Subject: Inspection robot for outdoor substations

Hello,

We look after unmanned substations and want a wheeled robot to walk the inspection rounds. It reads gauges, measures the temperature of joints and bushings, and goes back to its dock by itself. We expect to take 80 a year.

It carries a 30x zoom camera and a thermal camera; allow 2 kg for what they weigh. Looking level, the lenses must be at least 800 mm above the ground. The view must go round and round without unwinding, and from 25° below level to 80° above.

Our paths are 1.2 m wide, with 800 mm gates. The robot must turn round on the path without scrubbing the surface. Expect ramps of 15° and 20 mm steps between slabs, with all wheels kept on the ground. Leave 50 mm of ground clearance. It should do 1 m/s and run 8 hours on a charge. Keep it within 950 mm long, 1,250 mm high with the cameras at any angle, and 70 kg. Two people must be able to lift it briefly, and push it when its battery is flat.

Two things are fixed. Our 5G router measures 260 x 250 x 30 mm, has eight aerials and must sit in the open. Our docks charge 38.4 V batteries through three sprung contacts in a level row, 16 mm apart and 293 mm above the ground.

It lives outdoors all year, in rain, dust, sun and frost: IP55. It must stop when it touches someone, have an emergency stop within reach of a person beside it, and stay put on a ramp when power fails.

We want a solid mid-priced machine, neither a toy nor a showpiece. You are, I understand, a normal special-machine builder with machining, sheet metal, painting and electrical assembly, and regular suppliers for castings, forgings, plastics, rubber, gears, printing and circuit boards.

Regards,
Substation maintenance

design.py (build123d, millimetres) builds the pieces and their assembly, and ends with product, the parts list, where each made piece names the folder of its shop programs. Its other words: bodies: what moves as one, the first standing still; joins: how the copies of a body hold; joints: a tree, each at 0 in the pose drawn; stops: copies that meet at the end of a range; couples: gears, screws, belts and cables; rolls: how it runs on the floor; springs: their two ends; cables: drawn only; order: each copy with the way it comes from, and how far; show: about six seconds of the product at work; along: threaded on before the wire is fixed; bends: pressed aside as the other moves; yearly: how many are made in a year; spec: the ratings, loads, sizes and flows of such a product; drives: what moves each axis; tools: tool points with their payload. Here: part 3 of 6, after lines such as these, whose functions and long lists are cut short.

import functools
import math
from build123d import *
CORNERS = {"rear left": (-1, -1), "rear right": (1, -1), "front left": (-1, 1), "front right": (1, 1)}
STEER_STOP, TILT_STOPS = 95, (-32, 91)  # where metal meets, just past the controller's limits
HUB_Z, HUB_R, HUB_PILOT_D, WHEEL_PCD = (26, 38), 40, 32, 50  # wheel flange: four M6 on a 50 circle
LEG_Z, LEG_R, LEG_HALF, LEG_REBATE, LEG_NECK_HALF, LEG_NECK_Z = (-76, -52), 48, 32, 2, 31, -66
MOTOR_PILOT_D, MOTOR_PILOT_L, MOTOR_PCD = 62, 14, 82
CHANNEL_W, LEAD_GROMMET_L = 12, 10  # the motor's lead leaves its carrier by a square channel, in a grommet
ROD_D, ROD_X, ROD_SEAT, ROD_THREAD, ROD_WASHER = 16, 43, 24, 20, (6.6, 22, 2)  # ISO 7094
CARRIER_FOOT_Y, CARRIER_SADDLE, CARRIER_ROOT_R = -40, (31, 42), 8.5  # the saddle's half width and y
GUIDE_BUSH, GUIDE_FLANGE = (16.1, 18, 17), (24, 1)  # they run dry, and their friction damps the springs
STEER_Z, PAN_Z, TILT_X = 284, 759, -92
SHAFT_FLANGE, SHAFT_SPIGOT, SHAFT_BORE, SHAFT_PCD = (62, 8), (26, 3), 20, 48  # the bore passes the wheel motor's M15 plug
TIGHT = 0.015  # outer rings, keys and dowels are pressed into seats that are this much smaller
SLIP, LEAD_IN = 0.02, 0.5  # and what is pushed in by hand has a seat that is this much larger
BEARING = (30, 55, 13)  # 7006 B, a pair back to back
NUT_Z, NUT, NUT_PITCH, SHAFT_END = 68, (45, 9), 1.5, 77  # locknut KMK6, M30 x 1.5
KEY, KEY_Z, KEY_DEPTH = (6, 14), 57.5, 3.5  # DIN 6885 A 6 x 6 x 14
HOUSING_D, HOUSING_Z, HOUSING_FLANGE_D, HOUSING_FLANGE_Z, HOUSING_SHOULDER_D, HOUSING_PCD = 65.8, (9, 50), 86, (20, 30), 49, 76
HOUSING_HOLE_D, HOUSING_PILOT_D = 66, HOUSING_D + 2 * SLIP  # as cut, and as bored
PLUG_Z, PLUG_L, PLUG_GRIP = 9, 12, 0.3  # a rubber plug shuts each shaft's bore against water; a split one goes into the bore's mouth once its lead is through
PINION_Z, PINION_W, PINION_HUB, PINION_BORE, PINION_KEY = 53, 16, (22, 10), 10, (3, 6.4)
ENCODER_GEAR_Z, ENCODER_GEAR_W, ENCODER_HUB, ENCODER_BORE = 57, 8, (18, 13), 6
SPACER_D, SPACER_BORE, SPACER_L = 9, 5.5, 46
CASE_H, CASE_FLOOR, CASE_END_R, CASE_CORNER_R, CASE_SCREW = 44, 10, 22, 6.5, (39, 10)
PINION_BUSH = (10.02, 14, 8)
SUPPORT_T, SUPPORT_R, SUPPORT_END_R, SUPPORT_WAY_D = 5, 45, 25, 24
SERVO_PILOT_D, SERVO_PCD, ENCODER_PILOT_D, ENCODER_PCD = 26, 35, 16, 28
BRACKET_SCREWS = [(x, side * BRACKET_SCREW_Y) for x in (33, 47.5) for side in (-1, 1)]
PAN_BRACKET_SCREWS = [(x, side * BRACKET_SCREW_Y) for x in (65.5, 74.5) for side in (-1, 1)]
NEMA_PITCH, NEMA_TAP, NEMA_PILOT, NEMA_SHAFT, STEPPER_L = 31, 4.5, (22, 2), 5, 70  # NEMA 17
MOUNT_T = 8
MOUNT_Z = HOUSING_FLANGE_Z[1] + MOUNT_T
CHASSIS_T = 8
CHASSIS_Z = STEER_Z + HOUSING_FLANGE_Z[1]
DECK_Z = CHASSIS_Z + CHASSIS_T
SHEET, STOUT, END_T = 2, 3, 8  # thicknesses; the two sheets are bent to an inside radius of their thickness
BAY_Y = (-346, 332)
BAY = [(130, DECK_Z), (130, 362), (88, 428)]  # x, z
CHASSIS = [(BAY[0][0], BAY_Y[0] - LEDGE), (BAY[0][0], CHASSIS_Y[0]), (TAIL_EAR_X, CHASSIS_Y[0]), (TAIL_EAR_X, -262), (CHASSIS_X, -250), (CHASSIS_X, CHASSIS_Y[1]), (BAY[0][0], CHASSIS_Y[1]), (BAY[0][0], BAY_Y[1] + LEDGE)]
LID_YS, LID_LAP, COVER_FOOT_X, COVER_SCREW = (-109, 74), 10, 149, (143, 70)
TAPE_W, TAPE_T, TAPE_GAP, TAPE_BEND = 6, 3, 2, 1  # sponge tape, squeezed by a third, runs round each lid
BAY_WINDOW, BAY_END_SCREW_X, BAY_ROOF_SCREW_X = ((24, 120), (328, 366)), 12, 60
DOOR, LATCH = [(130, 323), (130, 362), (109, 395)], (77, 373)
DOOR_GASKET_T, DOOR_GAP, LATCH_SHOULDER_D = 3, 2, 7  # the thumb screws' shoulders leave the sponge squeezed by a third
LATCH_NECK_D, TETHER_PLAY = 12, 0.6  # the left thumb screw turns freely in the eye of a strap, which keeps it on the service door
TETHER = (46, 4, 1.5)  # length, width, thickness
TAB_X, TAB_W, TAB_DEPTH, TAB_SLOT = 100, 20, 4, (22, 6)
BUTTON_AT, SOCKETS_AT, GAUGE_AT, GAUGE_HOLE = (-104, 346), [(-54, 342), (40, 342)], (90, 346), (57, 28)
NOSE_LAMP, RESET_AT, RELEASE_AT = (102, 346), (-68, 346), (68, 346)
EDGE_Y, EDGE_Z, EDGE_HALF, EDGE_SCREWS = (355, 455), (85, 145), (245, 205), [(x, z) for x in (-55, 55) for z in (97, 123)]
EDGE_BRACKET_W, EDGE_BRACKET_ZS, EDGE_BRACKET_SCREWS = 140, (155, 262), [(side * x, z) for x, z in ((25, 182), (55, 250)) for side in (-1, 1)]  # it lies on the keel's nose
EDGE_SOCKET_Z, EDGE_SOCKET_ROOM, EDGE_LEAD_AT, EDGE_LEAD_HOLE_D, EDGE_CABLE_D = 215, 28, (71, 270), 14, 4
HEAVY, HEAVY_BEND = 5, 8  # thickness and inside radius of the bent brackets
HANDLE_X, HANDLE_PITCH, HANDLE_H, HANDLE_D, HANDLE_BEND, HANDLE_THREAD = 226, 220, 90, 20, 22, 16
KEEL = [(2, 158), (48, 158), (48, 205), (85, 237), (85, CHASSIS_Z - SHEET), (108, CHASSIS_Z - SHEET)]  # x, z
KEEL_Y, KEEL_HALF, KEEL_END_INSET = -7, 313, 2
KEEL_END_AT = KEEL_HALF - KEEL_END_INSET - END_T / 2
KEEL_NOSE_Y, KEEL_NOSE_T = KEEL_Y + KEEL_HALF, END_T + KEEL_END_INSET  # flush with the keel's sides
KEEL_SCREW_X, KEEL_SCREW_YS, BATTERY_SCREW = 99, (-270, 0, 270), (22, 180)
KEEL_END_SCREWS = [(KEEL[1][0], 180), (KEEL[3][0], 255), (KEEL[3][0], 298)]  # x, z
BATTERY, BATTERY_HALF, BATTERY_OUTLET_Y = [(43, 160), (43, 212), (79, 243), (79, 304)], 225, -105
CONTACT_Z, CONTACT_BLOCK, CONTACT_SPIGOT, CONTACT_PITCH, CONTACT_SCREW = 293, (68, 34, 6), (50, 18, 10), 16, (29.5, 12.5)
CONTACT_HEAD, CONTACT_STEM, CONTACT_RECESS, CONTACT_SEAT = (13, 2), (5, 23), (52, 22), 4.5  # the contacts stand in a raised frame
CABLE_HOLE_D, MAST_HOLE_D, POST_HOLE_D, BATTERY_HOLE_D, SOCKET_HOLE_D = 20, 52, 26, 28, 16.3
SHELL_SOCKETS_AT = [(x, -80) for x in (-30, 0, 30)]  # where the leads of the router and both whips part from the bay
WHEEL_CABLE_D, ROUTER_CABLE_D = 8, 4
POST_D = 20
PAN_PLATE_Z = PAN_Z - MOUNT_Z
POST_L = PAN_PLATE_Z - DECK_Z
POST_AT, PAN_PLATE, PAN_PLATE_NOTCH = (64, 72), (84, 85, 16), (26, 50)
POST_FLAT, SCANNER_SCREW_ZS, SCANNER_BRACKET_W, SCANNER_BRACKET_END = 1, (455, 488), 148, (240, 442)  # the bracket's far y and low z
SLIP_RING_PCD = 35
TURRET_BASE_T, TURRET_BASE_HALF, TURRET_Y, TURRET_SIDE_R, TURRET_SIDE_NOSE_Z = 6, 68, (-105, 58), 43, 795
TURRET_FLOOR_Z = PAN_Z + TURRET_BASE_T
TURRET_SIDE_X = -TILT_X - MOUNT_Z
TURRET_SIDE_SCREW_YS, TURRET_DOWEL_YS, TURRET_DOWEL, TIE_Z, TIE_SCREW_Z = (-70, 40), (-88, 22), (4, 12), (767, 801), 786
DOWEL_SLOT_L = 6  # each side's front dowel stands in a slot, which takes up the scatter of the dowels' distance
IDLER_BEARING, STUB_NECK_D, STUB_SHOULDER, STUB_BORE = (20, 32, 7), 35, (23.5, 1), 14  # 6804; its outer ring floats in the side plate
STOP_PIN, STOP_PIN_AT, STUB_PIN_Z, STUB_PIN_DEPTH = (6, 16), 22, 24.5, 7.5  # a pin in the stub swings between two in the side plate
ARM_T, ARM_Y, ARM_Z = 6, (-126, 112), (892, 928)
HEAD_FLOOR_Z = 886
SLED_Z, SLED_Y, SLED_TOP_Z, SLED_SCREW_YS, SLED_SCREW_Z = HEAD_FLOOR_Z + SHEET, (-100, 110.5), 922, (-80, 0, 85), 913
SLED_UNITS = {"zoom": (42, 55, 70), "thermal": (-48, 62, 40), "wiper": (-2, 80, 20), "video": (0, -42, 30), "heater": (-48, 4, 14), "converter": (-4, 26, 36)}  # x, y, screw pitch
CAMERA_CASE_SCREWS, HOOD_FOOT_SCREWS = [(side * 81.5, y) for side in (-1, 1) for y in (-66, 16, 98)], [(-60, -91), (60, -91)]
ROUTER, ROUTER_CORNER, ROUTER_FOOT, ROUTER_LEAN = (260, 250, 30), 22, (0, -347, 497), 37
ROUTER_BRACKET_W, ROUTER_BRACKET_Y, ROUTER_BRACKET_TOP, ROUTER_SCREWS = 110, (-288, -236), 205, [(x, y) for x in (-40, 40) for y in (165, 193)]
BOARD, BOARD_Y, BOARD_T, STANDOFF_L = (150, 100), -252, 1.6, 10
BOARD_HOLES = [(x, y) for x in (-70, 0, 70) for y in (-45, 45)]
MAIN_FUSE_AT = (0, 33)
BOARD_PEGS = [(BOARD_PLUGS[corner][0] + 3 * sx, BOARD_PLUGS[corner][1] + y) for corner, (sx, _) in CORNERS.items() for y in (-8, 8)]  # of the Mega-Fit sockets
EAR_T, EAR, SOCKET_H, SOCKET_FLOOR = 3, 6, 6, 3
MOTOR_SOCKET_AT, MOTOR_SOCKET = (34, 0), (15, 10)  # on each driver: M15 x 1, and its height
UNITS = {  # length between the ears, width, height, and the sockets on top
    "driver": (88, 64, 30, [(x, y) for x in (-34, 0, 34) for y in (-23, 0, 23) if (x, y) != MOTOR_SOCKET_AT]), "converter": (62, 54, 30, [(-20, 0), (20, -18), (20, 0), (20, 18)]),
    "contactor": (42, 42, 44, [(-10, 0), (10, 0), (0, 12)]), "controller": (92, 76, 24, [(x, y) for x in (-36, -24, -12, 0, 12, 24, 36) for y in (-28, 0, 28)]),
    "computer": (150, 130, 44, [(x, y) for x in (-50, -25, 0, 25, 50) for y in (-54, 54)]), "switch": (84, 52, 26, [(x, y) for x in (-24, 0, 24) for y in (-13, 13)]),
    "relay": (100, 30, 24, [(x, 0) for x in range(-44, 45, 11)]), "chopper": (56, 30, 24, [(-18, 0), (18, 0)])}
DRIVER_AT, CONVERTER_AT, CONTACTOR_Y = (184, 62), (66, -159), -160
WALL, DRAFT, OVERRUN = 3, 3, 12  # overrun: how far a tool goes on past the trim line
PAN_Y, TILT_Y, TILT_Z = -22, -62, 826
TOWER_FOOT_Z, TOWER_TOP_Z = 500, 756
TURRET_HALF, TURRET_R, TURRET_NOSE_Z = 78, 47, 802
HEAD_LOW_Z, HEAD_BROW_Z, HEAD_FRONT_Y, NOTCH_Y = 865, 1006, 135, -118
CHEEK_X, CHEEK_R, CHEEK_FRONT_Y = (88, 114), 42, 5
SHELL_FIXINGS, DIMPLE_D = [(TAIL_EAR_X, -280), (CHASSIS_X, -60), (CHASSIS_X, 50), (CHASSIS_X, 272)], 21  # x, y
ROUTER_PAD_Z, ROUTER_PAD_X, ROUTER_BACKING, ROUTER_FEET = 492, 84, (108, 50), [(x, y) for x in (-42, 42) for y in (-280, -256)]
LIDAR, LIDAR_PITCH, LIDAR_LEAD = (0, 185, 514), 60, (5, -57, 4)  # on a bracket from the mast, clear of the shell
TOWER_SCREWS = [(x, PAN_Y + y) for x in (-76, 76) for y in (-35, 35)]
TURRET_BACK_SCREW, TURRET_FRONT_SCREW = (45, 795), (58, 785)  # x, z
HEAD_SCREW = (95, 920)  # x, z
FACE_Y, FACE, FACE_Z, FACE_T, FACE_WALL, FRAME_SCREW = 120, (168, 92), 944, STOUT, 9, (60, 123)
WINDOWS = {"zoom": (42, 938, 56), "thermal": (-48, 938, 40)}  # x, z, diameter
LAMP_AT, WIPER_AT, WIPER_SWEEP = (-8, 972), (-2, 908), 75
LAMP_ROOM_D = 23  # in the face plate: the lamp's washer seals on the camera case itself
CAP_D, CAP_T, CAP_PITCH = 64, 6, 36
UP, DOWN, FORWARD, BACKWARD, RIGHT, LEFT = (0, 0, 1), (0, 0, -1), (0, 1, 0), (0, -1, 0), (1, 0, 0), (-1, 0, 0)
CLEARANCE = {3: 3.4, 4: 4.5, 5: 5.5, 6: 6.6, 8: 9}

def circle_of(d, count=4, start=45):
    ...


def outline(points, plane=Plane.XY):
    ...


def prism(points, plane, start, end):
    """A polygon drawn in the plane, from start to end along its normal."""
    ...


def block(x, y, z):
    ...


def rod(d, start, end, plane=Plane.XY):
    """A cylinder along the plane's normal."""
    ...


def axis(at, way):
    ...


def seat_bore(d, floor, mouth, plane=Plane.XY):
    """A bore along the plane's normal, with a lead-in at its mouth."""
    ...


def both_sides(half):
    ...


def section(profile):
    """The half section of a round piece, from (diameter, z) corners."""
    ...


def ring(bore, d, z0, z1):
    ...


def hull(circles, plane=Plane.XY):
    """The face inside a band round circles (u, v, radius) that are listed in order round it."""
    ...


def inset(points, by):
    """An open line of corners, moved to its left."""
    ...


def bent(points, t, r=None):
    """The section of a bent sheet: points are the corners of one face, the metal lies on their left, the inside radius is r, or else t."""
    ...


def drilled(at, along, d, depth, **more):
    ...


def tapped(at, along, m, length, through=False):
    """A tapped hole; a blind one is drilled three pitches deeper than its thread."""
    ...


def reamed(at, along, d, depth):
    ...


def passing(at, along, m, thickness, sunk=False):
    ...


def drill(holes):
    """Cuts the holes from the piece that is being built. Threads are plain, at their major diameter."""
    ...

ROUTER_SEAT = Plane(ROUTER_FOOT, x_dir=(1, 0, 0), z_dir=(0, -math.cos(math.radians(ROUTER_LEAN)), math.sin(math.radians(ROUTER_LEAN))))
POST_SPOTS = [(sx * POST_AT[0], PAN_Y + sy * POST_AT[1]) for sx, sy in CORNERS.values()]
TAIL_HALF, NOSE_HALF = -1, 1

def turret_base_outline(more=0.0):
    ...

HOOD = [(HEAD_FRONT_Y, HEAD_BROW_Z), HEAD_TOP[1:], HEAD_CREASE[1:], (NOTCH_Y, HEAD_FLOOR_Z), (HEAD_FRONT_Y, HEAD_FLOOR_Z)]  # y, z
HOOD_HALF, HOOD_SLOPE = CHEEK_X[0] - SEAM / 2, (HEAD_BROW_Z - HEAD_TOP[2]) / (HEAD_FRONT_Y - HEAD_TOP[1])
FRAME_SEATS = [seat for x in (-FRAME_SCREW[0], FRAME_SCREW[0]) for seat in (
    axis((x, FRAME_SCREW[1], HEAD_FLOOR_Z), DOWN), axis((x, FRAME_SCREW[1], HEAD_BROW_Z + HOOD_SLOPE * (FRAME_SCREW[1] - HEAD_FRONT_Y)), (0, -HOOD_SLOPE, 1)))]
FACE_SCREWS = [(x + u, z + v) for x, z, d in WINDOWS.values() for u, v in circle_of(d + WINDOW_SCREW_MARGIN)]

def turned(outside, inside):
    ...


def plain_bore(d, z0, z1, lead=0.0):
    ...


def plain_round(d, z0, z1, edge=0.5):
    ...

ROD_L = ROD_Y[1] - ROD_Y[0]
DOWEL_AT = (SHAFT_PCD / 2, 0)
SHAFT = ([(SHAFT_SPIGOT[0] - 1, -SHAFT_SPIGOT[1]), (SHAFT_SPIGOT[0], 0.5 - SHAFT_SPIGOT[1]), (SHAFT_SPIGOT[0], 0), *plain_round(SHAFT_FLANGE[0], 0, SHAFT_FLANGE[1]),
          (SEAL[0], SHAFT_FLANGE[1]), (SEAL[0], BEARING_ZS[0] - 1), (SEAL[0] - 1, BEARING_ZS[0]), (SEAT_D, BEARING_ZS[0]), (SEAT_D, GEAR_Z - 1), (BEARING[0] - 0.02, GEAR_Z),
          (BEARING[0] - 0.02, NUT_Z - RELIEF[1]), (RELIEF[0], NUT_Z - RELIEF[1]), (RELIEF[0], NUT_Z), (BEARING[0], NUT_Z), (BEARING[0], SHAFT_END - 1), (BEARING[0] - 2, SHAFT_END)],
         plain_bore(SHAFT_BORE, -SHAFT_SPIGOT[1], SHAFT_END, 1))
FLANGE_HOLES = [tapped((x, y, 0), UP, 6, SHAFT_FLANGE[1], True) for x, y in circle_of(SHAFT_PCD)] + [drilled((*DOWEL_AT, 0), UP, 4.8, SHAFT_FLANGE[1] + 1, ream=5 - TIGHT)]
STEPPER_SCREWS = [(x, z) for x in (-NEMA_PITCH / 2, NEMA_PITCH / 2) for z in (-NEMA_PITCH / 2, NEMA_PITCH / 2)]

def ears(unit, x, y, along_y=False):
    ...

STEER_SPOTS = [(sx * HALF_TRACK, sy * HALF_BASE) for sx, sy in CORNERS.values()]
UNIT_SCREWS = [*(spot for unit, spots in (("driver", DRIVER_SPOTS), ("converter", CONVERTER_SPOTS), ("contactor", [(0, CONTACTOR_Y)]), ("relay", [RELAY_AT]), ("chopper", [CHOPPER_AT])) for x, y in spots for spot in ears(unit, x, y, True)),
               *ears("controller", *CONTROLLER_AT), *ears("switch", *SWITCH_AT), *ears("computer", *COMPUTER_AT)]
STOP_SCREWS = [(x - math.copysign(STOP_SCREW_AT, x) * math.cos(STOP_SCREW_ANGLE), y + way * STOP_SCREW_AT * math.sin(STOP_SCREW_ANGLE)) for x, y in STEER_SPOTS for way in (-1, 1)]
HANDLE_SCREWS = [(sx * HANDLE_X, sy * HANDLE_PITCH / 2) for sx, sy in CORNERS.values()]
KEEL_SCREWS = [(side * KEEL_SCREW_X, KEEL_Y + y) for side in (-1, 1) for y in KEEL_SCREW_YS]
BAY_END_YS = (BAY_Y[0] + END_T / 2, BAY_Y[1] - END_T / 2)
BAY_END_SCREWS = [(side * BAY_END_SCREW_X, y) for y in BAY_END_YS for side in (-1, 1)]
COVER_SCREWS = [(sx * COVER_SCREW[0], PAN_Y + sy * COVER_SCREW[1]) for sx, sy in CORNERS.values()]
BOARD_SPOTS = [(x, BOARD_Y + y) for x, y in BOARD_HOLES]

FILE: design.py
CHASSIS_HOLES = [
    *(passing((x, y, CHASSIS_T), DOWN, m, CHASSIS_T) for m, spots in ((5, [(a + x, b + y) for a, b in STEER_SPOTS for x, y in circle_of(HOUSING_PCD)]), (4, BAY_END_SCREWS), (8, POST_SPOTS + HANDLE_SCREWS)) for x, y in spots),
    *(tapped((x, y, CHASSIS_T), DOWN, m, CHASSIS_T, True) for m, spots in ((3, BOARD_SPOTS), (4, UNIT_SCREWS + COVER_SCREWS), (5, KEEL_SCREWS), (6, STOP_SCREWS)) for x, y in spots),
    *(tapped((side * x, y, CHASSIS_T / 2), (-side, 0, 0), 3, 11) for side in (-1, 1) for x, y in SHELL_FIXINGS)]


TAB_SLOTS = [(side * TAB_X, y + out * (DOOR_GAP + SHEET + 0.2 - TAB_SLOT[1] / 2)) for y, out in zip(BAY_Y, (-1, 1)) for side in (-1, 1)]


def make_chassis_plate():
    with BuildPart() as plate:
        with BuildSketch() as plan:
            add(outline(both_sides(CHASSIS)))
            fillet([v for v in plan.vertices() if BAY_Y[0] < v.Y < BAY_Y[1]], 4)
            with Locations(*STEER_SPOTS):
                Circle(HOUSING_HOLE_D / 2, mode=Mode.SUBTRACT)
            with Locations((0, BATTERY_OUTLET_Y)):
                Circle(BATTERY_HOLE_D / 2, mode=Mode.SUBTRACT)
            with Locations(EDGE_LEAD_AT):
                Circle(EDGE_LEAD_HOLE_D / 2, mode=Mode.SUBTRACT)
            with Locations(*TAB_SLOTS):
                RectangleRounded(*TAB_SLOT, 0.8, mode=Mode.SUBTRACT)
        extrude(amount=CHASSIS_T)
        drill(CHASSIS_HOLES)
    return plate.part


KEEL_SIDE_HOLES = [*(passing((KEEL_SCREW_X, KEEL[-1][1], y), FORWARD, 5, SHEET) for y in KEEL_SCREW_YS),
                   *(passing((x, z, end * KEEL_END_AT), LEFT, 4, SHEET) for x, z in KEEL_END_SCREWS for end in (-1, 1)),
                   *(passing((BATTERY_SCREW[0], KEEL[0][1], end * BATTERY_SCREW[1]), FORWARD, 5, SHEET) for end in (-1, 1))]


def make_keel_side():
    with BuildPart() as side:
        extrude(bent(KEEL, SHEET), KEEL_HALF, dir=UP, both=True)
        drill(KEEL_SIDE_HOLES)
    return side.part


KEEL_END_HOLES = [tapped((side * (x - SHEET), z, END_T / 2), (-side, 0, 0), 4, 10) for side in (-1, 1) for x, z in KEEL_END_SCREWS]

KEEL_NOSE_HOLES = KEEL_END_HOLES + [tapped((x, z, KEEL_NOSE_T), DOWN, 5, KEEL_NOSE_T, True) for x, z in EDGE_BRACKET_SCREWS]
CONTACT_SCREWS = [(a * CONTACT_SCREW[0], b * CONTACT_SCREW[1]) for a in (-1, 1) for b in (-1, 1)]
KEEL_TAIL_HOLES = KEEL_END_HOLES + [tapped((x, CONTACT_Z + z, END_T), DOWN, 3, END_T, True) for x, z in CONTACT_SCREWS]


def keel_end_outline():
    face = outline(both_sides([*inset(KEEL, SHEET)[1:4], (KEEL[3][0] - SHEET, CHASSIS_Z)]))
    return face.fillet_2d(3, face.vertices())


def make_keel_nose():
    with BuildPart() as end:
        with BuildSketch():
            add(keel_end_outline())
            with Locations((0, EDGE_SOCKET_Z)):
                Circle(SOCKET_HOLE_D / 2, mode=Mode.SUBTRACT)
        extrude(amount=KEEL_NOSE_T)
        drill(KEEL_NOSE_HOLES)
    return end.part


def make_keel_tail():
    with BuildPart() as end:
        with BuildSketch():
            add(keel_end_outline())
            with Locations((0, CONTACT_Z)):
                RectangleRounded(CONTACT_SPIGOT[0] + 0.6, CONTACT_SPIGOT[1] + 0.6, 4, mode=Mode.SUBTRACT)
        extrude(amount=END_T)
        drill(KEEL_TAIL_HOLES)
    return end.part


CONTACT_BLOCK_HOLES = [passing((x, y, CONTACT_BLOCK[2]), DOWN, 3, CONTACT_BLOCK[2]) for x, y in CONTACT_SCREWS] + [
    drilled((k * CONTACT_PITCH, 0, CONTACT_BLOCK[2]), DOWN, CONTACT_STEM[0] + 0.2, CONTACT_BLOCK[2] + CONTACT_SPIGOT[2] + 1) for k in (-1, 0, 1)]


def make_contact_block():
    with BuildPart() as insulator:
        with BuildSketch():
            RectangleRounded(*CONTACT_BLOCK[:2], 2)
        extrude(amount=CONTACT_BLOCK[2])
        with BuildSketch():
            RectangleRounded(*CONTACT_SPIGOT[:2], 4)
        extrude(amount=-CONTACT_SPIGOT[2])
        with BuildSketch(Plane.XY.offset(CONTACT_SEAT)):
            RectangleRounded(*CONTACT_RECESS, 5)
        extrude(amount=CONTACT_BLOCK[2], mode=Mode.SUBTRACT)
        drill(CONTACT_BLOCK_HOLES)
    return insulator.part


CONTACT = ([(CONTACT_STEM[0] - 1.2, -CONTACT_STEM[1]), (CONTACT_STEM[0], 0.6 - CONTACT_STEM[1]), (CONTACT_STEM[0], 0), (CONTACT_HEAD[0], 0), (CONTACT_HEAD[0], CONTACT_HEAD[1] - 0.6), (CONTACT_HEAD[0] - 1.2, CONTACT_HEAD[1])],
           plain_bore(0, -CONTACT_STEM[1], CONTACT_HEAD[1]))


def make_charging_contact():
    with BuildPart() as contact:
        revolve(turned(*CONTACT), Axis.Z)
    return contact.part


BAY_INSIDE = inset(both_sides(BAY), SHEET + TAPE_GAP)
BAY_END_HOLES = [hole for side in (-1, 1) for hole in (
    tapped((side * BAY_END_SCREW_X, DECK_Z, END_T / 2), FORWARD, 4, 12), tapped((side * BAY_ROOF_SCREW_X, BAY_INSIDE[2][1], END_T / 2), BACKWARD, 4, 10),
    tapped((side * LATCH[0], LATCH[1], END_T), DOWN, 5, END_T, True))]


def bay_windows():
    (x0, x1), (z0, z1) = BAY_WINDOW
    faces = [outline([(side * x0, z0), (side * x1, z0), (side * x1, z1), (side * x0, z1)]) for side in (-1, 1)]
    return [face.fillet_2d(8, face.vertices()) for face in faces]


def make_bay_end():
    with BuildPart() as end:
        with BuildSketch() as plan:
            add(outline(BAY_INSIDE))
            fillet(plan.vertices().filter_by(lambda v: v.Y > DECK_Z + 1), TAPE_BEND)
            add(bay_windows(), mode=Mode.SUBTRACT)
        extrude(amount=END_T)
        drill(BAY_END_HOLES)
    return end.part


COVER_WALLS = inset(both_sides(BAY), -SHEET - TAPE_GAP)
COVER_X, COVER_ROOF_Z, LID_ROOF_Z = COVER_WALLS[0][0], COVER_WALLS[2][1], BAY[2][1]
BAY_COVER = both_sides([(COVER_FOOT_X, DECK_Z + SHEET), (COVER_X, DECK_Z + SHEET), *COVER_WALLS[1:3]])
BAY_COVER_SPAN = (-LID_YS[1] - LID_LAP, LID_LAP - LID_YS[0])  # the z of cover and lids runs toward the tail
SLOPE_AT, SLOPE_WAY = (Vector(COVER_WALLS[1]) + Vector(COVER_WALLS[2])) / 2, (Vector(COVER_WALLS[2]) - Vector(COVER_WALLS[1])).normalized()
SIDE_SEATS = [Plane((sx * SLOPE_AT.X, sy * DRIVER_AT[1], SLOPE_AT.Y), x_dir=(sx * SLOPE_WAY.X, 0, SLOPE_WAY.Y), z_dir=(sx * SLOPE_WAY.Y, 0, -SLOPE_WAY.X)) for sx, sy in CORNERS.values()]
BAY_COVER_HOLES = [
    *(passing((x, DECK_Z + SHEET, -y), BACKWARD, 4, SHEET) for x, y in COVER_SCREWS),
    *(drilled((x, COVER_ROOF_Z, -y), BACKWARD, d, SHEET + 1) for d, spots in ((POST_HOLE_D, POST_SPOTS), (MAST_HOLE_D, [(0, PAN_Y)]), (SOCKET_HOLE_D, SHELL_SOCKETS_AT)) for x, y in spots),
    *(drilled((seat.origin.X, seat.origin.Z, -seat.origin.Y), (-seat.z_dir.X, -seat.z_dir.Z, 0), CABLE_HOLE_D, SHEET + 1) for seat in SIDE_SEATS)]
LID = both_sides([(BAY[0][0], DECK_Z + TAPE_GAP), *BAY[1:]])
LID_SPANS = {half: sorted((-inner, -outer)) for half, inner, outer in zip((TAIL_HALF, NOSE_HALF), LID_YS, BAY_Y)}
LID_HOLES = {half: [passing((side * BAY_ROOF_SCREW_X, LID_ROOF_Z, -y), BACKWARD, 4, SHEET) for side in (-1, 1)] for half, y in zip((TAIL_HALF, NOSE_HALF), BAY_END_YS)}


def bay_sheet(corners, span, holes):
    with BuildPart() as sheet:
        extrude(Pos(0, 0, span[0]) * bent(corners, SHEET), span[1] - span[0], dir=UP)
        drill(holes)
    return sheet.part


def bay_tape(outside):
    """The outer face of a sponge tape that runs over the bay's section, that far outside the lid's; tapes are drawn as they are before the lid squeezes them."""
    return inset(both_sides([(BAY[0][0], DECK_Z + TAPE_T), *BAY[1:]]), -outside)


def make_end_seal():
    outside = TAPE_T - TAPE_GAP - SHEET
    with BuildPart() as tape:
        extrude(bent(bay_tape(outside), TAPE_T, TAPE_BEND), TAPE_W / 2, dir=UP, both=True)
        add([rod(4, -TAPE_T, 0, axis((side * BAY_ROOF_SCREW_X, LID_ROOF_Z + outside, 0), FORWARD)) for side in (-1, 1)], mode=Mode.SUBTRACT)
    return tape.part


def make_lap_seal():
    with BuildPart() as tape:
        extrude(outline([*bay_tape(TAPE_GAP), *reversed(bay_tape(TAPE_GAP - TAPE_T))]), TAPE_W / 2, dir=UP, both=True)
    return tape.part


def make_sill_seal():
    with BuildPart() as tape:
        add(block((-TAPE_W / 2, TAPE_W / 2), BAY_Y, (0, TAPE_T)))
    return tape.part


def make_bay_cover():
    return bay_sheet(BAY_COVER, BAY_COVER_SPAN, BAY_COVER_HOLES)


def make_tail_lid():
    return bay_sheet(LID, LID_SPANS[TAIL_HALF], LID_HOLES[TAIL_HALF])


def make_nose_lid():
    return bay_sheet(LID, LID_SPANS[NOSE_HALF], LID_HOLES[NOSE_HALF])


def door_outline(tabs=True):
    """The tabs drop into the ledge's slots and hold the lower edge on the gasket."""
    low, tip = DOOR[0][1], DECK_Z - TAB_DEPTH
    tab = [(TAB_X - TAB_W / 2, low), (TAB_X - TAB_W / 2, tip), (TAB_X + TAB_W / 2, tip), (TAB_X + TAB_W / 2, low)]
    face = outline(both_sides([*tab * tabs, *DOOR]))
    face = face.fillet_2d(1.5, face.vertices())
    return Face(face.outer_wire(), [Wire.make_circle(LATCH_SHOULDER_D / 2 + 0.2, Plane((side * LATCH[0], LATCH[1], 0))) for side in (-1, 1)])


def make_service_door():
    with BuildPart() as door:
        with BuildSketch():
            add(door_outline())
            with Locations(BUTTON_AT):
                Circle(22.3 / 2, mode=Mode.SUBTRACT)
            with Locations(*SOCKETS_AT):
                Circle(SOCKET_HOLE_D / 2, mode=Mode.SUBTRACT)
            with Locations(GAUGE_AT):
                Rectangle(*GAUGE_HOLE, mode=Mode.SUBTRACT)
        extrude(amount=SHEET)
    return door.part


NOSE_LAMPS = [(side * NOSE_LAMP[0], NOSE_LAMP[1]) for side in (-1, 1)]


def make_nose_door():
    with BuildPart() as door:
        with BuildSketch():
            add(door_outline())
            with Locations(*NOSE_LAMPS, RESET_AT, RELEASE_AT):
                Circle(SOCKET_HOLE_D / 2, mode=Mode.SUBTRACT)
        extrude(amount=SHEET)
    return door.part


def make_door_gasket():
    with BuildPart() as gasket:
        with BuildSketch():
            add(door_outline(tabs=False))
            add(outline(BAY_INSIDE), mode=Mode.INTERSECT)
            add(bay_windows(), mode=Mode.SUBTRACT)
        extrude(amount=DOOR_GASKET_T)
    return gasket.part


def bent_bracket(corners, width, holes):
    """Its x and y are the robot's y and z."""
    with BuildPart() as bracket:
        extrude(bent(corners, HEAVY, HEAVY_BEND), width / 2, dir=UP, both=True)
        drill(holes)
    return bracket.part


EDGE_BRACKET = [(EDGE_Y[0], EDGE_Z[0]), (EDGE_Y[0], EDGE_BRACKET_ZS[0]), *((KEEL_NOSE_Y + HEAVY, z) for z in EDGE_BRACKET_ZS)]
EDGE_BRACKET_HOLES = [*(passing((y, z, x), LEFT, 5, HEAVY) for y, spots in ((EDGE_Y[0], EDGE_SCREWS), (KEEL_NOSE_Y + HEAVY, EDGE_BRACKET_SCREWS)) for x, z in spots),
                      drilled((KEEL_NOSE_Y + HEAVY, EDGE_SOCKET_Z, 0), LEFT, EDGE_SOCKET_ROOM, HEAVY + 1)]


def make_edge_bracket():
    return bent_bracket(EDGE_BRACKET, EDGE_BRACKET_W, EDGE_BRACKET_HOLES)


def make_power_board():
    with BuildPart() as board:
        with BuildSketch():
            Rectangle(*BOARD)
            with Locations(*BOARD_HOLES):
                Circle(1.6, mode=Mode.SUBTRACT)
            with Locations(*BOARD_PEGS):
                Circle(1.5, mode=Mode.SUBTRACT)
            with Locations(MAIN_FUSE_AT):
                Circle(1.2, mode=Mode.SUBTRACT)
        extrude(amount=BOARD_T)
    return board.part


# ================================================================ Mast, turret and head frames
POST = (plain_round(POST_D, 0, POST_L), plain_bore(0, 0, POST_L))
POST_HOLES = [tapped((0, 0, 0), UP, 8, 18), tapped((0, 0, POST_L), DOWN, 8, 18)]


def make_mast_post():
    with BuildPart() as post:
        revolve(turned(*POST), Axis.Z)
        drill(POST_HOLES)
    return post.part


POST_FLAT_Y, POST_FLAT_Z = POST_D / 2 - POST_FLAT, (SCANNER_BRACKET_END[1] - 2 - DECK_Z, LIDAR[2] - DECK_Z)
POST_FLAT_HOLES = [tapped((0, POST_FLAT_Y, z - DECK_Z), BACKWARD, 5, 13) for z in SCANNER_SCREW_ZS]


def make_front_mast_post():
    with BuildPart() as post:
        revolve(turned(*POST), Axis.Z)
        add(block((-POST_D, POST_D), (POST_FLAT_Y, POST_D), POST_FLAT_Z), mode=Mode.SUBTRACT)
        drill(POST_HOLES + POST_FLAT_HOLES)
    return post.part


SCANNER_BRACKET_Y = PAN_Y + POST_AT[1] + POST_FLAT_Y
SCANNER_BRACKET = [(SCANNER_BRACKET_END[0], LIDAR[2]), (SCANNER_BRACKET_Y, LIDAR[2]), (SCANNER_BRACKET_Y, SCANNER_BRACKET_END[1])]
SCANNER_FOOT_SCREWS = [(side * POST_AT[0], z) for side in (-1, 1) for z in SCANNER_SCREW_ZS]
SCANNER_BRACKET_HOLES = [*(passing((LIDAR[1] + y, LIDAR[2], x), BACKWARD, 4, HEAVY) for x, y in circle_of(LIDAR_PITCH)), *(passing((SCANNER_BRACKET_Y, z, x), RIGHT, 5, HEAVY) for x, z in SCANNER_FOOT_SCREWS)]


def make_scanner_bracket():
    return bent_bracket(SCANNER_BRACKET, SCANNER_BRACKET_W, SCANNER_BRACKET_HOLES)


def mount_holes(place):
    """The holes for a bearing housing; place turns the joint's x, y into the plate's."""
    return [passing((*place(x, y), MOUNT_T), DOWN, 5, MOUNT_T) for x, y in circle_of(HOUSING_PCD, start=0)]


PAN_PLATE_HOLES = [*mount_holes(lambda x, y: (y, x)), *(passing((x, y - PAN_Y, MOUNT_T), DOWN, 8, MOUNT_T) for x, y in POST_SPOTS),
                   *(tapped((x, y - PAN_Y, MOUNT_T), DOWN, 3, MOUNT_T, True) for x, y in TOWER_SCREWS), *(tapped((y, x, MOUNT_T), DOWN, 4, MOUNT_T, True) for x, y in PAN_BRACKET_SCREWS)]


def make_pan_plate():
    w, l, c = PAN_PLATE
    with BuildPart() as plate:
        with BuildSketch() as plan:
            add(outline(both_sides([(PAN_PLATE_NOTCH[0], -PAN_PLATE_NOTCH[1]), (PAN_PLATE_NOTCH[0], -l), (w - c + 6, -l), (w, c - l), (w, l - c), (w - c + 6, l)])))
            fillet(plan.vertices(), 5)
            Circle(HOUSING_HOLE_D / 2, mode=Mode.SUBTRACT)
        extrude(amount=MOUNT_T)
        drill(PAN_PLATE_HOLES)
    return plate.part


TOWER_SPACER_L = TOWER_TOP_Z - WALL - PAN_PLATE_Z - MOUNT_T
TOWER_SPACER = (plain_round(SPACER_D, 0, TOWER_SPACER_L, 0.3), plain_bore(CLEARANCE[3], 0, TOWER_SPACER_L))


def make_tower_spacer():
    with BuildPart() as spacer:
        revolve(turned(*TOWER_SPACER), Axis.Z)
    return spacer.part


SLIP_RING_SCREWS = circle_of(SLIP_RING_PCD, 3, 0)
SLIP_PLATE_HOLES = [passing((0, side * HOUSING_PCD / 2, STOUT), DOWN, 5, STOUT) for side in (-1, 1)] + [tapped((x, y, STOUT), DOWN, 3, STOUT, True) for x, y in SLIP_RING_SCREWS]


def make_slip_ring_plate():
    with BuildPart() as plate:
        with BuildSketch():
            add(hull([(0, HOUSING_PCD / 2, 8), (0, 0, 23), (0, -HOUSING_PCD / 2, 8), (0, 0, 23)]))
            Circle(11.2, mode=Mode.SUBTRACT)
        extrude(amount=STOUT)
        drill(SLIP_PLATE_HOLES)
    return plate.part


TURRET_SIDE_SCREWS, TURRET_DOWELS = ([(side * (TURRET_SIDE_X + MOUNT_T / 2), y) for side in (-1, 1) for y in ys] for ys in (TURRET_SIDE_SCREW_YS, TURRET_DOWEL_YS))
TURRET_BASE_HOLES = [passing((x, PAN_Y + y, TURRET_BASE_T), DOWN, 6, TURRET_BASE_T, True) for x, y in circle_of(SHAFT_PCD)] + [
    drilled((0, PAN_Y + DOWEL_AT[0], TURRET_BASE_T), DOWN, 5.1, TURRET_BASE_T + 1)] + [passing((x, y, 0), UP, 4, TURRET_BASE_T, True) for x, y in TURRET_SIDE_SCREWS] + [
    reamed((x, y, TURRET_BASE_T), DOWN, TURRET_DOWEL[0] - TIGHT, TURRET_BASE_T + 1) for x, y in TURRET_DOWELS]


def make_turret_base():
    with BuildPart() as base:
        with BuildSketch():
            add(turret_base_outline())
            with Locations((0, PAN_Y)):
                Circle(SHAFT_SPIGOT[0] / 2 + 0.1, mode=Mode.SUBTRACT)
        extrude(amount=TURRET_BASE_T)
        drill(TURRET_BASE_HOLES)
    return base.part


# Each side stands on a milled foot and two dowels, so that both seats of the tilt axis are in line: the rear dowel places it, and the front one, in a slot, keeps it square.
DOWEL_SEAT_D, DOWEL_SEAT_DEPTH = TURRET_DOWEL[0] + SLIP, TURRET_DOWEL[1] - TURRET_BASE_T + 1.5
TURRET_FOOT_HOLES = [*(tapped((y, TURRET_FLOOR_Z, MOUNT_T / 2), FORWARD, 4, 8) for y in TURRET_SIDE_SCREW_YS),
                     reamed((TURRET_DOWEL_YS[0], TURRET_FLOOR_Z, MOUNT_T / 2), FORWARD, DOWEL_SEAT_D, DOWEL_SEAT_DEPTH)]
DOWEL_SLOT_SEAT = Plane((TURRET_DOWEL_YS[1], TURRET_FLOOR_Z, MOUNT_T / 2), x_dir=RIGHT, z_dir=FORWARD)
TURRET_EDGE_HOLES = [tapped((TURRET_Y[1], TURRET_FRONT_SCREW[1], MOUNT_T / 2), LEFT, 3, 8), tapped((TURRET_Y[0], TIE_SCREW_Z, MOUNT_T / 2), RIGHT, 3, 8)]
STOP_PIN_LEAD = math.degrees(math.asin(STOP_PIN[0] / STOP_PIN_AT))
STOP_PINS = [(TILT_Y - STOP_PIN_AT * math.sin(a), TILT_Z + STOP_PIN_AT * math.cos(a)) for a in (math.radians(stop + math.copysign(STOP_PIN_LEAD, stop)) for stop in TILT_STOPS)]  # y, z
DRIVE_SIDE_HOLES = mount_holes(lambda x, y: (TILT_Y + y, TILT_Z - x)) + [passing((TILT_Y + y, TILT_Z - x, MOUNT_T), DOWN, 4, MOUNT_T) for x, y in BRACKET_SCREWS]
IDLER_SIDE_HOLES = [reamed((y, z, MOUNT_T), DOWN, STOP_PIN[0] - TIGHT, MOUNT_T + 1.5) for y, z in STOP_PINS]
DRIVE_SEAT, IDLER_SEAT = (HOUSING_PILOT_D, MOUNT_T, 0), (IDLER_BEARING[1] + SLIP, 0, MOUNT_T)  # diameter, far end, mouth


def turret_side_outline():
    return hull([(TURRET_Y[0], TURRET_FLOOR_Z, 0), (TURRET_Y[1], TURRET_FLOOR_Z, 0), (TURRET_Y[1] - 5, TURRET_SIDE_NOSE_Z - 2, 5), (TILT_Y, TILT_Z, TURRET_SIDE_R)])


def turret_side(seat, holes):
    with BuildPart() as side:
        extrude(turret_side_outline(), MOUNT_T, dir=UP)
        add(seat_bore(*seat, Plane((TILT_Y, TILT_Z, 0))), mode=Mode.SUBTRACT)
        with BuildSketch(DOWEL_SLOT_SEAT):
            SlotOverall(DOWEL_SLOT_L, DOWEL_SEAT_D)
        extrude(amount=DOWEL_SEAT_DEPTH, mode=Mode.SUBTRACT)
        drill(TURRET_FOOT_HOLES + TURRET_EDGE_HOLES + holes)
    return side.part


def make_turret_drive_side():
    return turret_side(DRIVE_SEAT, DRIVE_SIDE_HOLES)


def make_turret_idler_side():
    return turret_side(IDLER_SEAT, IDLER_SIDE_HOLES)


TIE_HOLES = [hole for side in (-1, 1) for hole in (passing((side * (TURRET_SIDE_X + MOUNT_T / 2), TIE_SCREW_Z, STOUT), DOWN, 3, STOUT, True),
                                                  tapped((side * TURRET_BACK_SCREW[0], TURRET_BACK_SCREW[1], STOUT), DOWN, 3, STOUT, True))]


def make_turret_tie():
    with BuildPart() as tie:
        with BuildSketch():
            with Locations((0, sum(TIE_Z) / 2)):
                RectangleRounded(2 * (TURRET_SIDE_X + MOUNT_T + 3), TIE_Z[1] - TIE_Z[0], 3)
        extrude(amount=STOUT)
        drill(TIE_HOLES)
    return tie.part


STUB_SEAT_Z, STUB_SEAT_D = HOUSING_FLANGE_Z[1], IDLER_BEARING[0] + 0.012  # m5
STUB = ([*SHAFT[0][:7], (STUB_NECK_D, SHAFT_FLANGE[1]), (STUB_NECK_D, STUB_SEAT_Z - STUB_SHOULDER[1]), (STUB_SHOULDER[0], STUB_SEAT_Z - STUB_SHOULDER[1]), (STUB_SHOULDER[0], STUB_SEAT_Z),
         (STUB_SEAT_D, STUB_SEAT_Z), (STUB_SEAT_D, MOUNT_Z - 0.5), (IDLER_BEARING[0] - 1, MOUNT_Z)],
        plain_bore(STUB_BORE, -SHAFT_SPIGOT[1], MOUNT_Z, 1))
STUB_HOLES = FLANGE_HOLES + [reamed((-STUB_NECK_D / 2, 0, STUB_PIN_Z), RIGHT, STOP_PIN[0] - TIGHT, STUB_PIN_DEPTH + 0.5)]


def make_idler_stub():
    with BuildPart() as stub:
        revolve(turned(*STUB), Axis.Z)
        drill(STUB_HOLES)
    return stub.part


def arm_holes(outer_z):
    """outer_z: the face that looks away from the turret."""
    inward = DOWN if outer_z else UP
    return [*(passing((TILT_Y + y, TILT_Z + z, outer_z), inward, 6, ARM_T, True) for y, z in circle_of(SHAFT_PCD)), drilled((TILT_Y, TILT_Z - DOWEL_AT[0], outer_z), inward, 5.1, ARM_T + 1),
            *(passing((y, SLED_SCREW_Z, outer_z), inward, 3, ARM_T, True) for y in SLED_SCREW_YS),
            tapped((ARM_Y[0], HEAD_SCREW[1], ARM_T / 2), RIGHT, 3, 9), tapped((ARM_Y[1], HEAD_SCREW[1], ARM_T / 2), LEFT, 3, 9)]


def head_arm(outer_z):
    with BuildPart() as arm:
        with BuildSketch():
            add(outline([(ARM_Y[0], ARM_Z[1]), (ARM_Y[0], ARM_Z[1] - 14), (NOTCH_Y + WALL + 2, ARM_Z[0]), (ARM_Y[1], ARM_Z[0]), (ARM_Y[1], ARM_Z[1])]))
            add(hull([(TILT_Y, TILT_Z, CHEEK_R - WALL - 1), (CHEEK_FRONT_Y - WALL - 1, ARM_Z[0], 0), (NOTCH_Y + WALL + 2, ARM_Z[0], 0)]))
            with Locations((TILT_Y, TILT_Z)):
                Circle(SHAFT_SPIGOT[0] / 2 + 0.1, mode=Mode.SUBTRACT)
        extrude(amount=ARM_T, dir=UP)
        drill(arm_holes(outer_z))
    return arm.part


def make_left_head_arm():
    return head_arm(0)


def make_right_head_arm():
    return head_arm(ARM_T)


SLED = [(TILT_X, SLED_TOP_Z), (TILT_X, SLED_Z), (-TILT_X, SLED_Z), (-TILT_X, SLED_TOP_Z)]  # its z runs toward the tail
SLED_SPOTS = [(x, y + side * pitch / 2) for x, y, pitch in SLED_UNITS.values() for side in (-1, 1)]
SLED_HOLES = [*(passing((x, SLED_Z, -y), FORWARD, 3, STOUT, True) for x, y in SLED_SPOTS),  # the countersunk heads centre each unit
              *(tapped((x, SLED_Z, -y), FORWARD, 3, STOUT, True) for x, y in CAMERA_CASE_SCREWS + HOOD_FOOT_SCREWS),
              *(tapped((side * -TILT_X, SLED_SCREW_Z, -y), (-side, 0, 0), 3, STOUT, True) for side in (-1, 1) for y in SLED_SCREW_YS)]


def make_camera_sled():
    with BuildPart() as sled:
        extrude(Pos(0, 0, -SLED_Y[1]) * bent(SLED, STOUT), SLED_Y[1] - SLED_Y[0], dir=UP)
        drill(SLED_HOLES)
    return sled.part


HOOD_HOLES = [*(passing((y, HEAD_FLOOR_Z, x), FORWARD, 3, SHEET) for x, y in HOOD_FOOT_SCREWS),  # the hood's x and y are the robot's y and z
              *(passing((seat.origin.Y, seat.origin.Z, seat.origin.X), (-seat.z_dir.Y, -seat.z_dir.Z, 0), 3, SHEET) for seat in FRAME_SEATS)]


def make_hood():
    with BuildPart() as hood:
        extrude(bent(HOOD, SHEET), HOOD_HALF, dir=UP, both=True)
        drill(HOOD_HOLES)
    return hood.part


FACE_HOLES = [drilled((x, z, 0), UP, 3.1, FACE_T + 1, countersink=5.9) for x, z in FACE_SCREWS]  # ISO 7050, sunk below the wiper's blade


def make_face_plate():
    with BuildPart() as plate:
        with BuildSketch():
            with Locations((0, FACE_Z)):
                RectangleRounded(*FACE, 2)
            for x, z, d in (*((x, z, d + 0.4) for x, z, d in WINDOWS.values()), (*LAMP_AT, LAMP_ROOM_D), (*WIPER_AT, 5.6)):
                with Locations((x, z)):
                    Circle(d / 2, mode=Mode.SUBTRACT)
        extrude(amount=FACE_T)
        drill(FACE_HOLES)
    return plate.part


CHEEK_CAP = ([(CAP_D, 0), (CAP_D, CAP_T - 2), (CAP_D - 4, CAP_T)], plain_bore(0, 0, CAP_T))
CHEEK_CAP_HOLES = [passing((side * CAP_PITCH / 2, 0, CAP_T), DOWN, 3, CAP_T) for side in (-1, 1)]


def make_cheek_cap():
    with BuildPart() as cap:
        revolve(turned(*CHEEK_CAP), Axis.Z)
        drill(CHEEK_CAP_HOLES)
    return cap.part


def router_back(v, x=0):
    return ROUTER_SEAT.from_local_coords((x, v, -ROUTER[2]))


ROUTER_KNEE = router_back((ROUTER_BRACKET_Y[1] - HEAVY - router_back(0).Y) / ROUTER_SEAT.y_dir.Y)
ROUTER_BRACKET = [(router_back(ROUTER_BRACKET_TOP).Y, router_back(ROUTER_BRACKET_TOP).Z), (ROUTER_KNEE.Y, ROUTER_KNEE.Z), (ROUTER_KNEE.Y, ROUTER_PAD_Z + HEAVY), (ROUTER_BRACKET_Y[0], ROUTER_PAD_Z + HEAVY)]  # y, z
ROUTER_BRACKET_HOLES = [passing((router_back(v).Y, router_back(v).Z, x), (-ROUTER_SEAT.z_dir.Y, -ROUTER_SEAT.z_dir.Z, 0), 4, HEAVY) for x, v in ROUTER_SCREWS] + [
    tapped((y, ROUTER_PAD_Z, x), FORWARD, 4, HEAVY, True) for x, y in ROUTER_FEET]


def make_router_bracket():
    return bent_bracket(ROUTER_BRACKET, ROUTER_BRACKET_W, ROUTER_BRACKET_HOLES)


# ================================================================ Standard parts
HEADS = {"ISO4762": {3: (5.5, 3, 2.5), 4: (7, 4, 3), 5: (8.5, 5, 4), 6: (10, 6, 5), 8: (13, 8, 6)},  # diameter, height, key
         "ISO7380": {3: (5.7, 1.65, 2), 4: (7.6, 2.2, 2.5), 5: (9.5, 2.75, 3), 6: (10.5, 3.3, 4)},
         "ISO10642": {3: (6.72, 0, 2), 4: (8.96, 0, 2.5), 6: (13.44, 0, 4)}, "ISO4026": {3: (3, 0, 1.5), 4: (4, 0, 2)}}


def hexagon(across_flats, z0, z1):
    return prism(circle_of(across_flats / math.cos(math.pi / 6), 6, 0), Plane.XY, z0, z1)


@functools.cache
def make_screw(name):
    standard, size = name.split()
    m, length = (float(v) for v in size.lstrip("M").split("x"))
    tip = [(0, -length), (0.76 * m, -length), (m, 0.12 * m - length)]
    with BuildPart() as screw:
        if standard == "TAPPING":
            revolve(section([(0, -length), (0.6, -length), (m, 0.8 * m - length), (m, 0), (5.5, 0), (5.5, 1.4), (3.6, 2.4), (0, 2.4)]), Axis.Z)
            add([block((-1.4, 1.4), (-0.3, 0.3), (1.1, 3)), block((-0.3, 0.3), (-1.4, 1.4), (1.1, 3))], mode=Mode.SUBTRACT)
        else:
            d, h, key = HEADS[standard][m]
            head = {"ISO4762": [(m, 0), (d, 0), (d, 0.9 * h), (0.9 * d, h)], "ISO7380": [(m, 0), (d, 0), (d, 0.15 * h), (0.8 * d, 0.65 * h), (0.45 * d, h)],
                    "ISO10642": [(m, (m - d) / 2), (d, 0)], "ISO4026": [(m, 0)]}[standard]
            revolve(section([*tip, *head, (0, h)]), Axis.Z)
            add(hexagon(key, h - 0.4 * m, h), mode=Mode.SUBTRACT)
    return screw.part


def make_face_screw():
    with BuildPart() as screw:
        revolve(section([(0, -9.5), (0.6, -9.5), (2.9, -7.2), (2.9, -1.5), (5.5, -0.2), (0, -0.2)]), Axis.Z)
        add([block((-1.4, 1.4), (-0.3, 0.3), (-1.2, 0)), block((-0.3, 0.3), (-1.4, 1.4), (-1.2, 0))], mode=Mode.SUBTRACT)
    return screw.part


def round_part(*corners):
    """A plain round part, from the (diameter, z) corners of its half section."""
    with BuildPart() as part:
        revolve(section(corners), Axis.Z)
    return part.part


@functools.cache
def make_ring(bore, d, height):
    with BuildPart() as part:
        revolve(ring(bore, d, 0, height), Axis.Z)
    return part.part


def raceway(size, play=0.0):
    d, width = size[0] + (3.8 if size[0] < 25 else 8) + 2 * play, size[2]
    near, far = width / 3 - play, 2 * width / 3 + play
    return [(d, 0), (d, near), (d + 2, near), (d + 2, far), (d, far), (d, width)]


def make_inner_ring(size):
    with BuildPart() as ring:
        revolve(turned(raceway(size), plain_bore(size[0], 0, size[2])), Axis.Z)
    return ring.part


def make_outer_ring(size):
    with BuildPart() as ring:
        revolve(turned(plain_bore(size[1], 0, size[2]), raceway(size, 0.05)), Axis.Z)
    return ring.part


@functools.cache
def make_nut(d, across_flats, height):
    with BuildPart() as nut:
        add(hexagon(across_flats, 0, height))
        add(rod(d, 0, height), mode=Mode.SUBTRACT)
    return nut.part

def make_locknut():
    with BuildPart() as nut:
        revolve(section([(BEARING[0], 0), (38, 0), (NUT[0], 2), (NUT[0], NUT[1]), (BEARING[0], NUT[1])]), Axis.Z)
        with PolarLocations(NUT[0] / 2, 4):
            Box(4, 5, 2 * NUT[1], mode=Mode.SUBTRACT)
    return nut.part


def make_key():
    with BuildPart() as key:
        with BuildSketch():
            SlotOverall(KEY[1], KEY[0])
        extrude(amount=KEY[0])
    return key.part


@functools.cache
def make_dowel(d=5, length=12):
    return round_part((0, 0), (d - 1, 0), (d, 0.5), (d, length - 0.5), (d - 1, length), (0, length))


def make_pinion_bush():
    bore, d, length = PINION_BUSH
    with BuildPart() as bush:
        revolve(turned(plain_round(d, 0, length, 0.4), plain_bore(bore, 0, length, 0.4)), Axis.Z)
    return bush.part


def make_guide_bush():
    (bore, d, length), (flange_d, flange_t) = GUIDE_BUSH, GUIDE_FLANGE
    with BuildPart() as bush:
        revolve(turned([*plain_round(d, flange_t - length, 0, 0.3)[:2], (d, 0), (flange_d, 0), (flange_d, flange_t)], plain_bore(bore, flange_t - length, flange_t)), Axis.Z)
    return bush.part


def make_guide_rod():
    with BuildPart() as guide:
        revolve(turned(plain_round(ROD_D, 0, ROD_L), plain_bore(0, 0, ROD_L)), Axis.Z)
        add([rod(6, 0, ROD_THREAD), rod(6, ROD_L - ROD_THREAD, ROD_L)], mode=Mode.SUBTRACT)
    return guide.part


def make_plug(bore, ways=(), head=()):
    """A rubber plug, split to its ways; head: the diameter and height of a collar at its outer end."""
    with BuildPart() as plug:
        add([rod(bore + PLUG_GRIP, 0, PLUG_L), *([rod(head[0], -head[1], 0)] if head else [])])
        for x, y, d in ways:
            add(rod(d, -PLUG_L, PLUG_L, Plane((x, y, 0))), mode=Mode.SUBTRACT)
    return plug.part


def make_lead_grommet():
    top, half = CARRIER_SADDLE[1], (CHANNEL_W + PLUG_GRIP) / 2
    with BuildPart() as grommet:
        add(block((-half, half), (top - LEAD_GROMMET_L, top), (LEG_Z[1] - CHANNEL_W, LEG_Z[1])))
        add(rod(WHEEL_CABLE_D, 0, top, axis((0, 0, LEG_Z[1] - CHANNEL_W / 2), FORWARD)), mode=Mode.SUBTRACT)
    return grommet.part


def make_v_ring():
    """Drawn 3 % under its shaft, and with its lip 0.3 into the covers."""
    d, lip = STUB_NECK_D - 1, -TILT_X - SHAFT_FLANGE[1] - TURRET_HALF + 0.3
    return round_part((d, 0), (d + 6, 0), (d + 8, 3.4), (d + 3.5, 3.4), (d + 9, lip - 0.6), (d + 8, lip), (d, 3.6))


def make_handle():
    half, drop = HANDLE_PITCH / 2, HANDLE_H - HANDLE_D / 2
    with BuildPart() as handle:
        with BuildLine(Plane.YZ):
            FilletPolyline((-half, 0), (-half, -drop), (half, -drop), (half, 0), radius=HANDLE_BEND)
        with BuildSketch(Plane((0, -half, 0))):
            Circle(HANDLE_D / 2)
        sweep()
        add([rod(8, -HANDLE_THREAD, 0, Plane((0, side * half, 0))) for side in (-1, 1)], mode=Mode.SUBTRACT)
    return handle.part


def make_screw_tether():
    length, width, thickness = TETHER
    with BuildPart() as tether:
        with BuildSketch():
            Circle(LATCH_NECK_D / 2 + width / 2)
            SlotCenterPoint((0, -length / 2), (0, width / 2 - length), width)
            Circle((LATCH_NECK_D + TETHER_PLAY) / 2, mode=Mode.SUBTRACT)
        extrude(amount=thickness)
    return tether.part


def make_o_ring(bore, cord):
    with BuildPart() as o_ring:
        Torus((bore + cord) / 2, cord / 2)
    return o_ring.part


def make_grommet(hole, ways, wall=SHEET):
    """A split grommet, drawn as it is stretched round what passes it."""
    with BuildPart() as grommet:
        revolve(section([(0, -wall - 1.5), (hole + 2, -wall - 1.5), (hole + 2, -wall), (hole, -wall), (hole, 0), (hole + 5, 0), (hole + 4, 2), (0, 2)]), Axis.Z)
        add([rod(d, -wall - 1.5, 2, Plane((x, y, 0))) for x, y, d in ways], mode=Mode.SUBTRACT)
    return grommet.part


def make_standoff():
    with BuildPart() as standoff:
        add([hexagon(5.5, 0, STANDOFF_L), rod(3, -5, 0)])
        add(rod(3, STANDOFF_L - 6, STANDOFF_L), mode=Mode.SUBTRACT)
    return standoff.part


# ================================================================ Bought drives
REDUCER_Z, OUTPUT_Z = (LEG_Z[1], HUB_Z[0] - 11), (HUB_Z[0] - 10, HUB_Z[0])


def make_wheel_motor():
    z0, z1 = REDUCER_Z
    with BuildPart() as case:
        revolve(section([(0, z0 - 68), (58, z0 - 68), (60, z0 - 67), (60, z0 - MOTOR_PILOT_L), (MOTOR_PILOT_D - 0.05, z0 - MOTOR_PILOT_L), (MOTOR_PILOT_D - 0.05, z0), (2 * LEG_R, z0), (2 * LEG_R, z0 + 10),
                         (72, z0 + 10), (72, z1 - 1), (70, z1), (40.1, z1), (40.1, z1 - 24), (0, z1 - 24)]), Axis.Z)
        add([rod(5, z0, z0 + 10, Plane((x, y, 0))) for x, y in circle_of(MOTOR_PCD)], mode=Mode.SUBTRACT)
    return case.part


def make_wheel_flange():
    z0, z1 = OUTPUT_Z
    with BuildPart() as flange:
        revolve(section([(0, z0 - 24.9), (40, z0 - 24.9), (40, z0), (64, z0), (64, z1), (HUB_PILOT_D - 0.04, z1), (HUB_PILOT_D - 0.04, HUB_Z[1] - 1), (HUB_PILOT_D - 2, HUB_Z[1]), (6, HUB_Z[1]), (6, z1 - 2), (0, z1 - 2)]), Axis.Z)
        add([rod(6, z0, z1, Plane((x, y, 0))) for x, y in circle_of(WHEEL_PCD)], mode=Mode.SUBTRACT)
    return flange.part


SERVO_L, SERVO_PLUG_Z, ENCODER_L = 88, 70, 32
CASE_Z = DECK_Z - STEER_Z
SUPPORT_TOP, BUSH_Z = CASE_Z + CASE_H + SUPPORT_T, CASE_Z + CASE_FLOOR - PINION_BUSH[2]


def make_steering_servo():
    with BuildPart() as case:
        revolve(section([(PINION_BORE + 0.1, -2), (SERVO_PILOT_D, -2), (SERVO_PILOT_D, 0), (42, 0), (42, 46), (40, 46), (40, 48), (42, 48), (42, SERVO_L - 2), (38, SERVO_L), (0, SERVO_L), (0, 14), (PINION_BORE + 0.1, 14)]), Axis.Z)
        add(rod(11, 18, 21 + SOCKET_H, axis((0, 0, SERVO_PLUG_Z), FORWARD)))
        add([rod(4, 0, 9, Plane((x, y, 0))) for x, y in circle_of(SERVO_PCD)], mode=Mode.SUBTRACT)
    return case.part


def make_servo_shaft():
    end, key = BUSH_Z + 1 - SUPPORT_TOP, PINION_Z + 3 - SUPPORT_TOP
    with BuildPart() as shaft:
        revolve(turned(plain_round(PINION_BORE - 0.02, end, 13.9), plain_bore(0, end, 13.9)), Axis.Z)
        add(block((3, PINION_KEY[1] - 0.3), (0.02 - PINION_KEY[0] / 2, PINION_KEY[0] / 2 - 0.02), (key, key + 18)))
    return shaft.part


def make_steering_encoder():
    with BuildPart() as case:
        revolve(section([(ENCODER_BORE + 0.1, -2), (ENCODER_PILOT_D, -2), (ENCODER_PILOT_D, 0), (36, 0), (36, ENCODER_L - 1), (34, ENCODER_L), (8, ENCODER_L), (8, ENCODER_L + SOCKET_H), (0, ENCODER_L + SOCKET_H), (0, 10), (ENCODER_BORE + 0.1, 10)]), Axis.Z)
        add([rod(3, 0, 7, Plane((x, y, 0))) for x, y in circle_of(ENCODER_PCD, 3, -90)], mode=Mode.SUBTRACT)
    return case.part


@functools.cache
def make_flatted_shaft(d, length):
    with BuildPart() as shaft:
        add(rod(d - 0.02, -length, 9.9))
        add(block((-d, 0.5 - d / 2), (-d, d), (-length, -6)), mode=Mode.SUBTRACT)
    return shaft.part


STEPPER_PLUG_Z = STEPPER_L - 12


def make_stepper():
    with BuildPart() as case:
        with BuildSketch() as plan:
            Rectangle(42, 42)
            chamfer(plan.vertices(), 3)
        extrude(amount=STEPPER_L)
        revolve(ring(17, NEMA_PILOT[0] - 0.04, -NEMA_PILOT[1], 0), Axis.Z)
        add([rod(3, 0, NEMA_TAP, Plane((x, y, 0))) for x, y in STEPPER_SCREWS], mode=Mode.SUBTRACT)
        add(rod(10, 20, 21 + SOCKET_H, axis((0, 0, STEPPER_PLUG_Z), FORWARD)))
        add(rod(NEMA_SHAFT + 0.1, 0, 10), mode=Mode.SUBTRACT)
    return case.part


SLIP_Z = MOUNT_Z + SPACER_L + STOUT


def make_slip_ring():
    with BuildPart() as case:
        revolve(section([(8.1, -8), (22, -8), (22, 0), (44, 0), (44, 2.5), (22, 2.5), (22, 26), (0, 26), (0, 2), (8.1, 2)]), Axis.Z)
        add([rod(CLEARANCE[3], 0, 2.5, Plane((x, y, 0))) for x, y in SLIP_RING_SCREWS], mode=Mode.SUBTRACT)
    return case.part


def make_slip_ring_rotor():
    return round_part((0, -20), (8, -20), (8, 1.9), (0, 1.9))


# ================================================================ Bought electrics
@functools.cache
def make_unit(kind):
    """A cased unit with two ears and its keyed sockets on top"""
    length, width, height, sockets = UNITS[kind]
    with BuildPart() as unit:
        with BuildSketch():
            RectangleRounded(length + 4 * EAR, min(width, 30), 3)
            with Locations(*ears(kind, 0, 0)):
                Circle(CLEARANCE[4] / 2, mode=Mode.SUBTRACT)
        extrude(amount=EAR_T)
        with BuildSketch():
            RectangleRounded(length, width, 20 if kind == "contactor" else 3)
        extrude(amount=height)
        if kind in ("computer", "driver"):  # cooling fins
            with Locations((0, 0, height)):
                with GridLocations(8, 0, int(length - 40) // 8, 1):
                    Box(4, width - 44 * (kind == "computer"), 10, mode=Mode.SUBTRACT)
        add([block((x - 4.5, x + 4.5), (y - 4, y + 4), (height - 5, height + SOCKET_H)) for x, y in sockets])
        if kind == "driver":
            add(rod(MOTOR_SOCKET[0], height, height + MOTOR_SOCKET[1], Plane((*MOTOR_SOCKET_AT, 0))))
    return unit.part
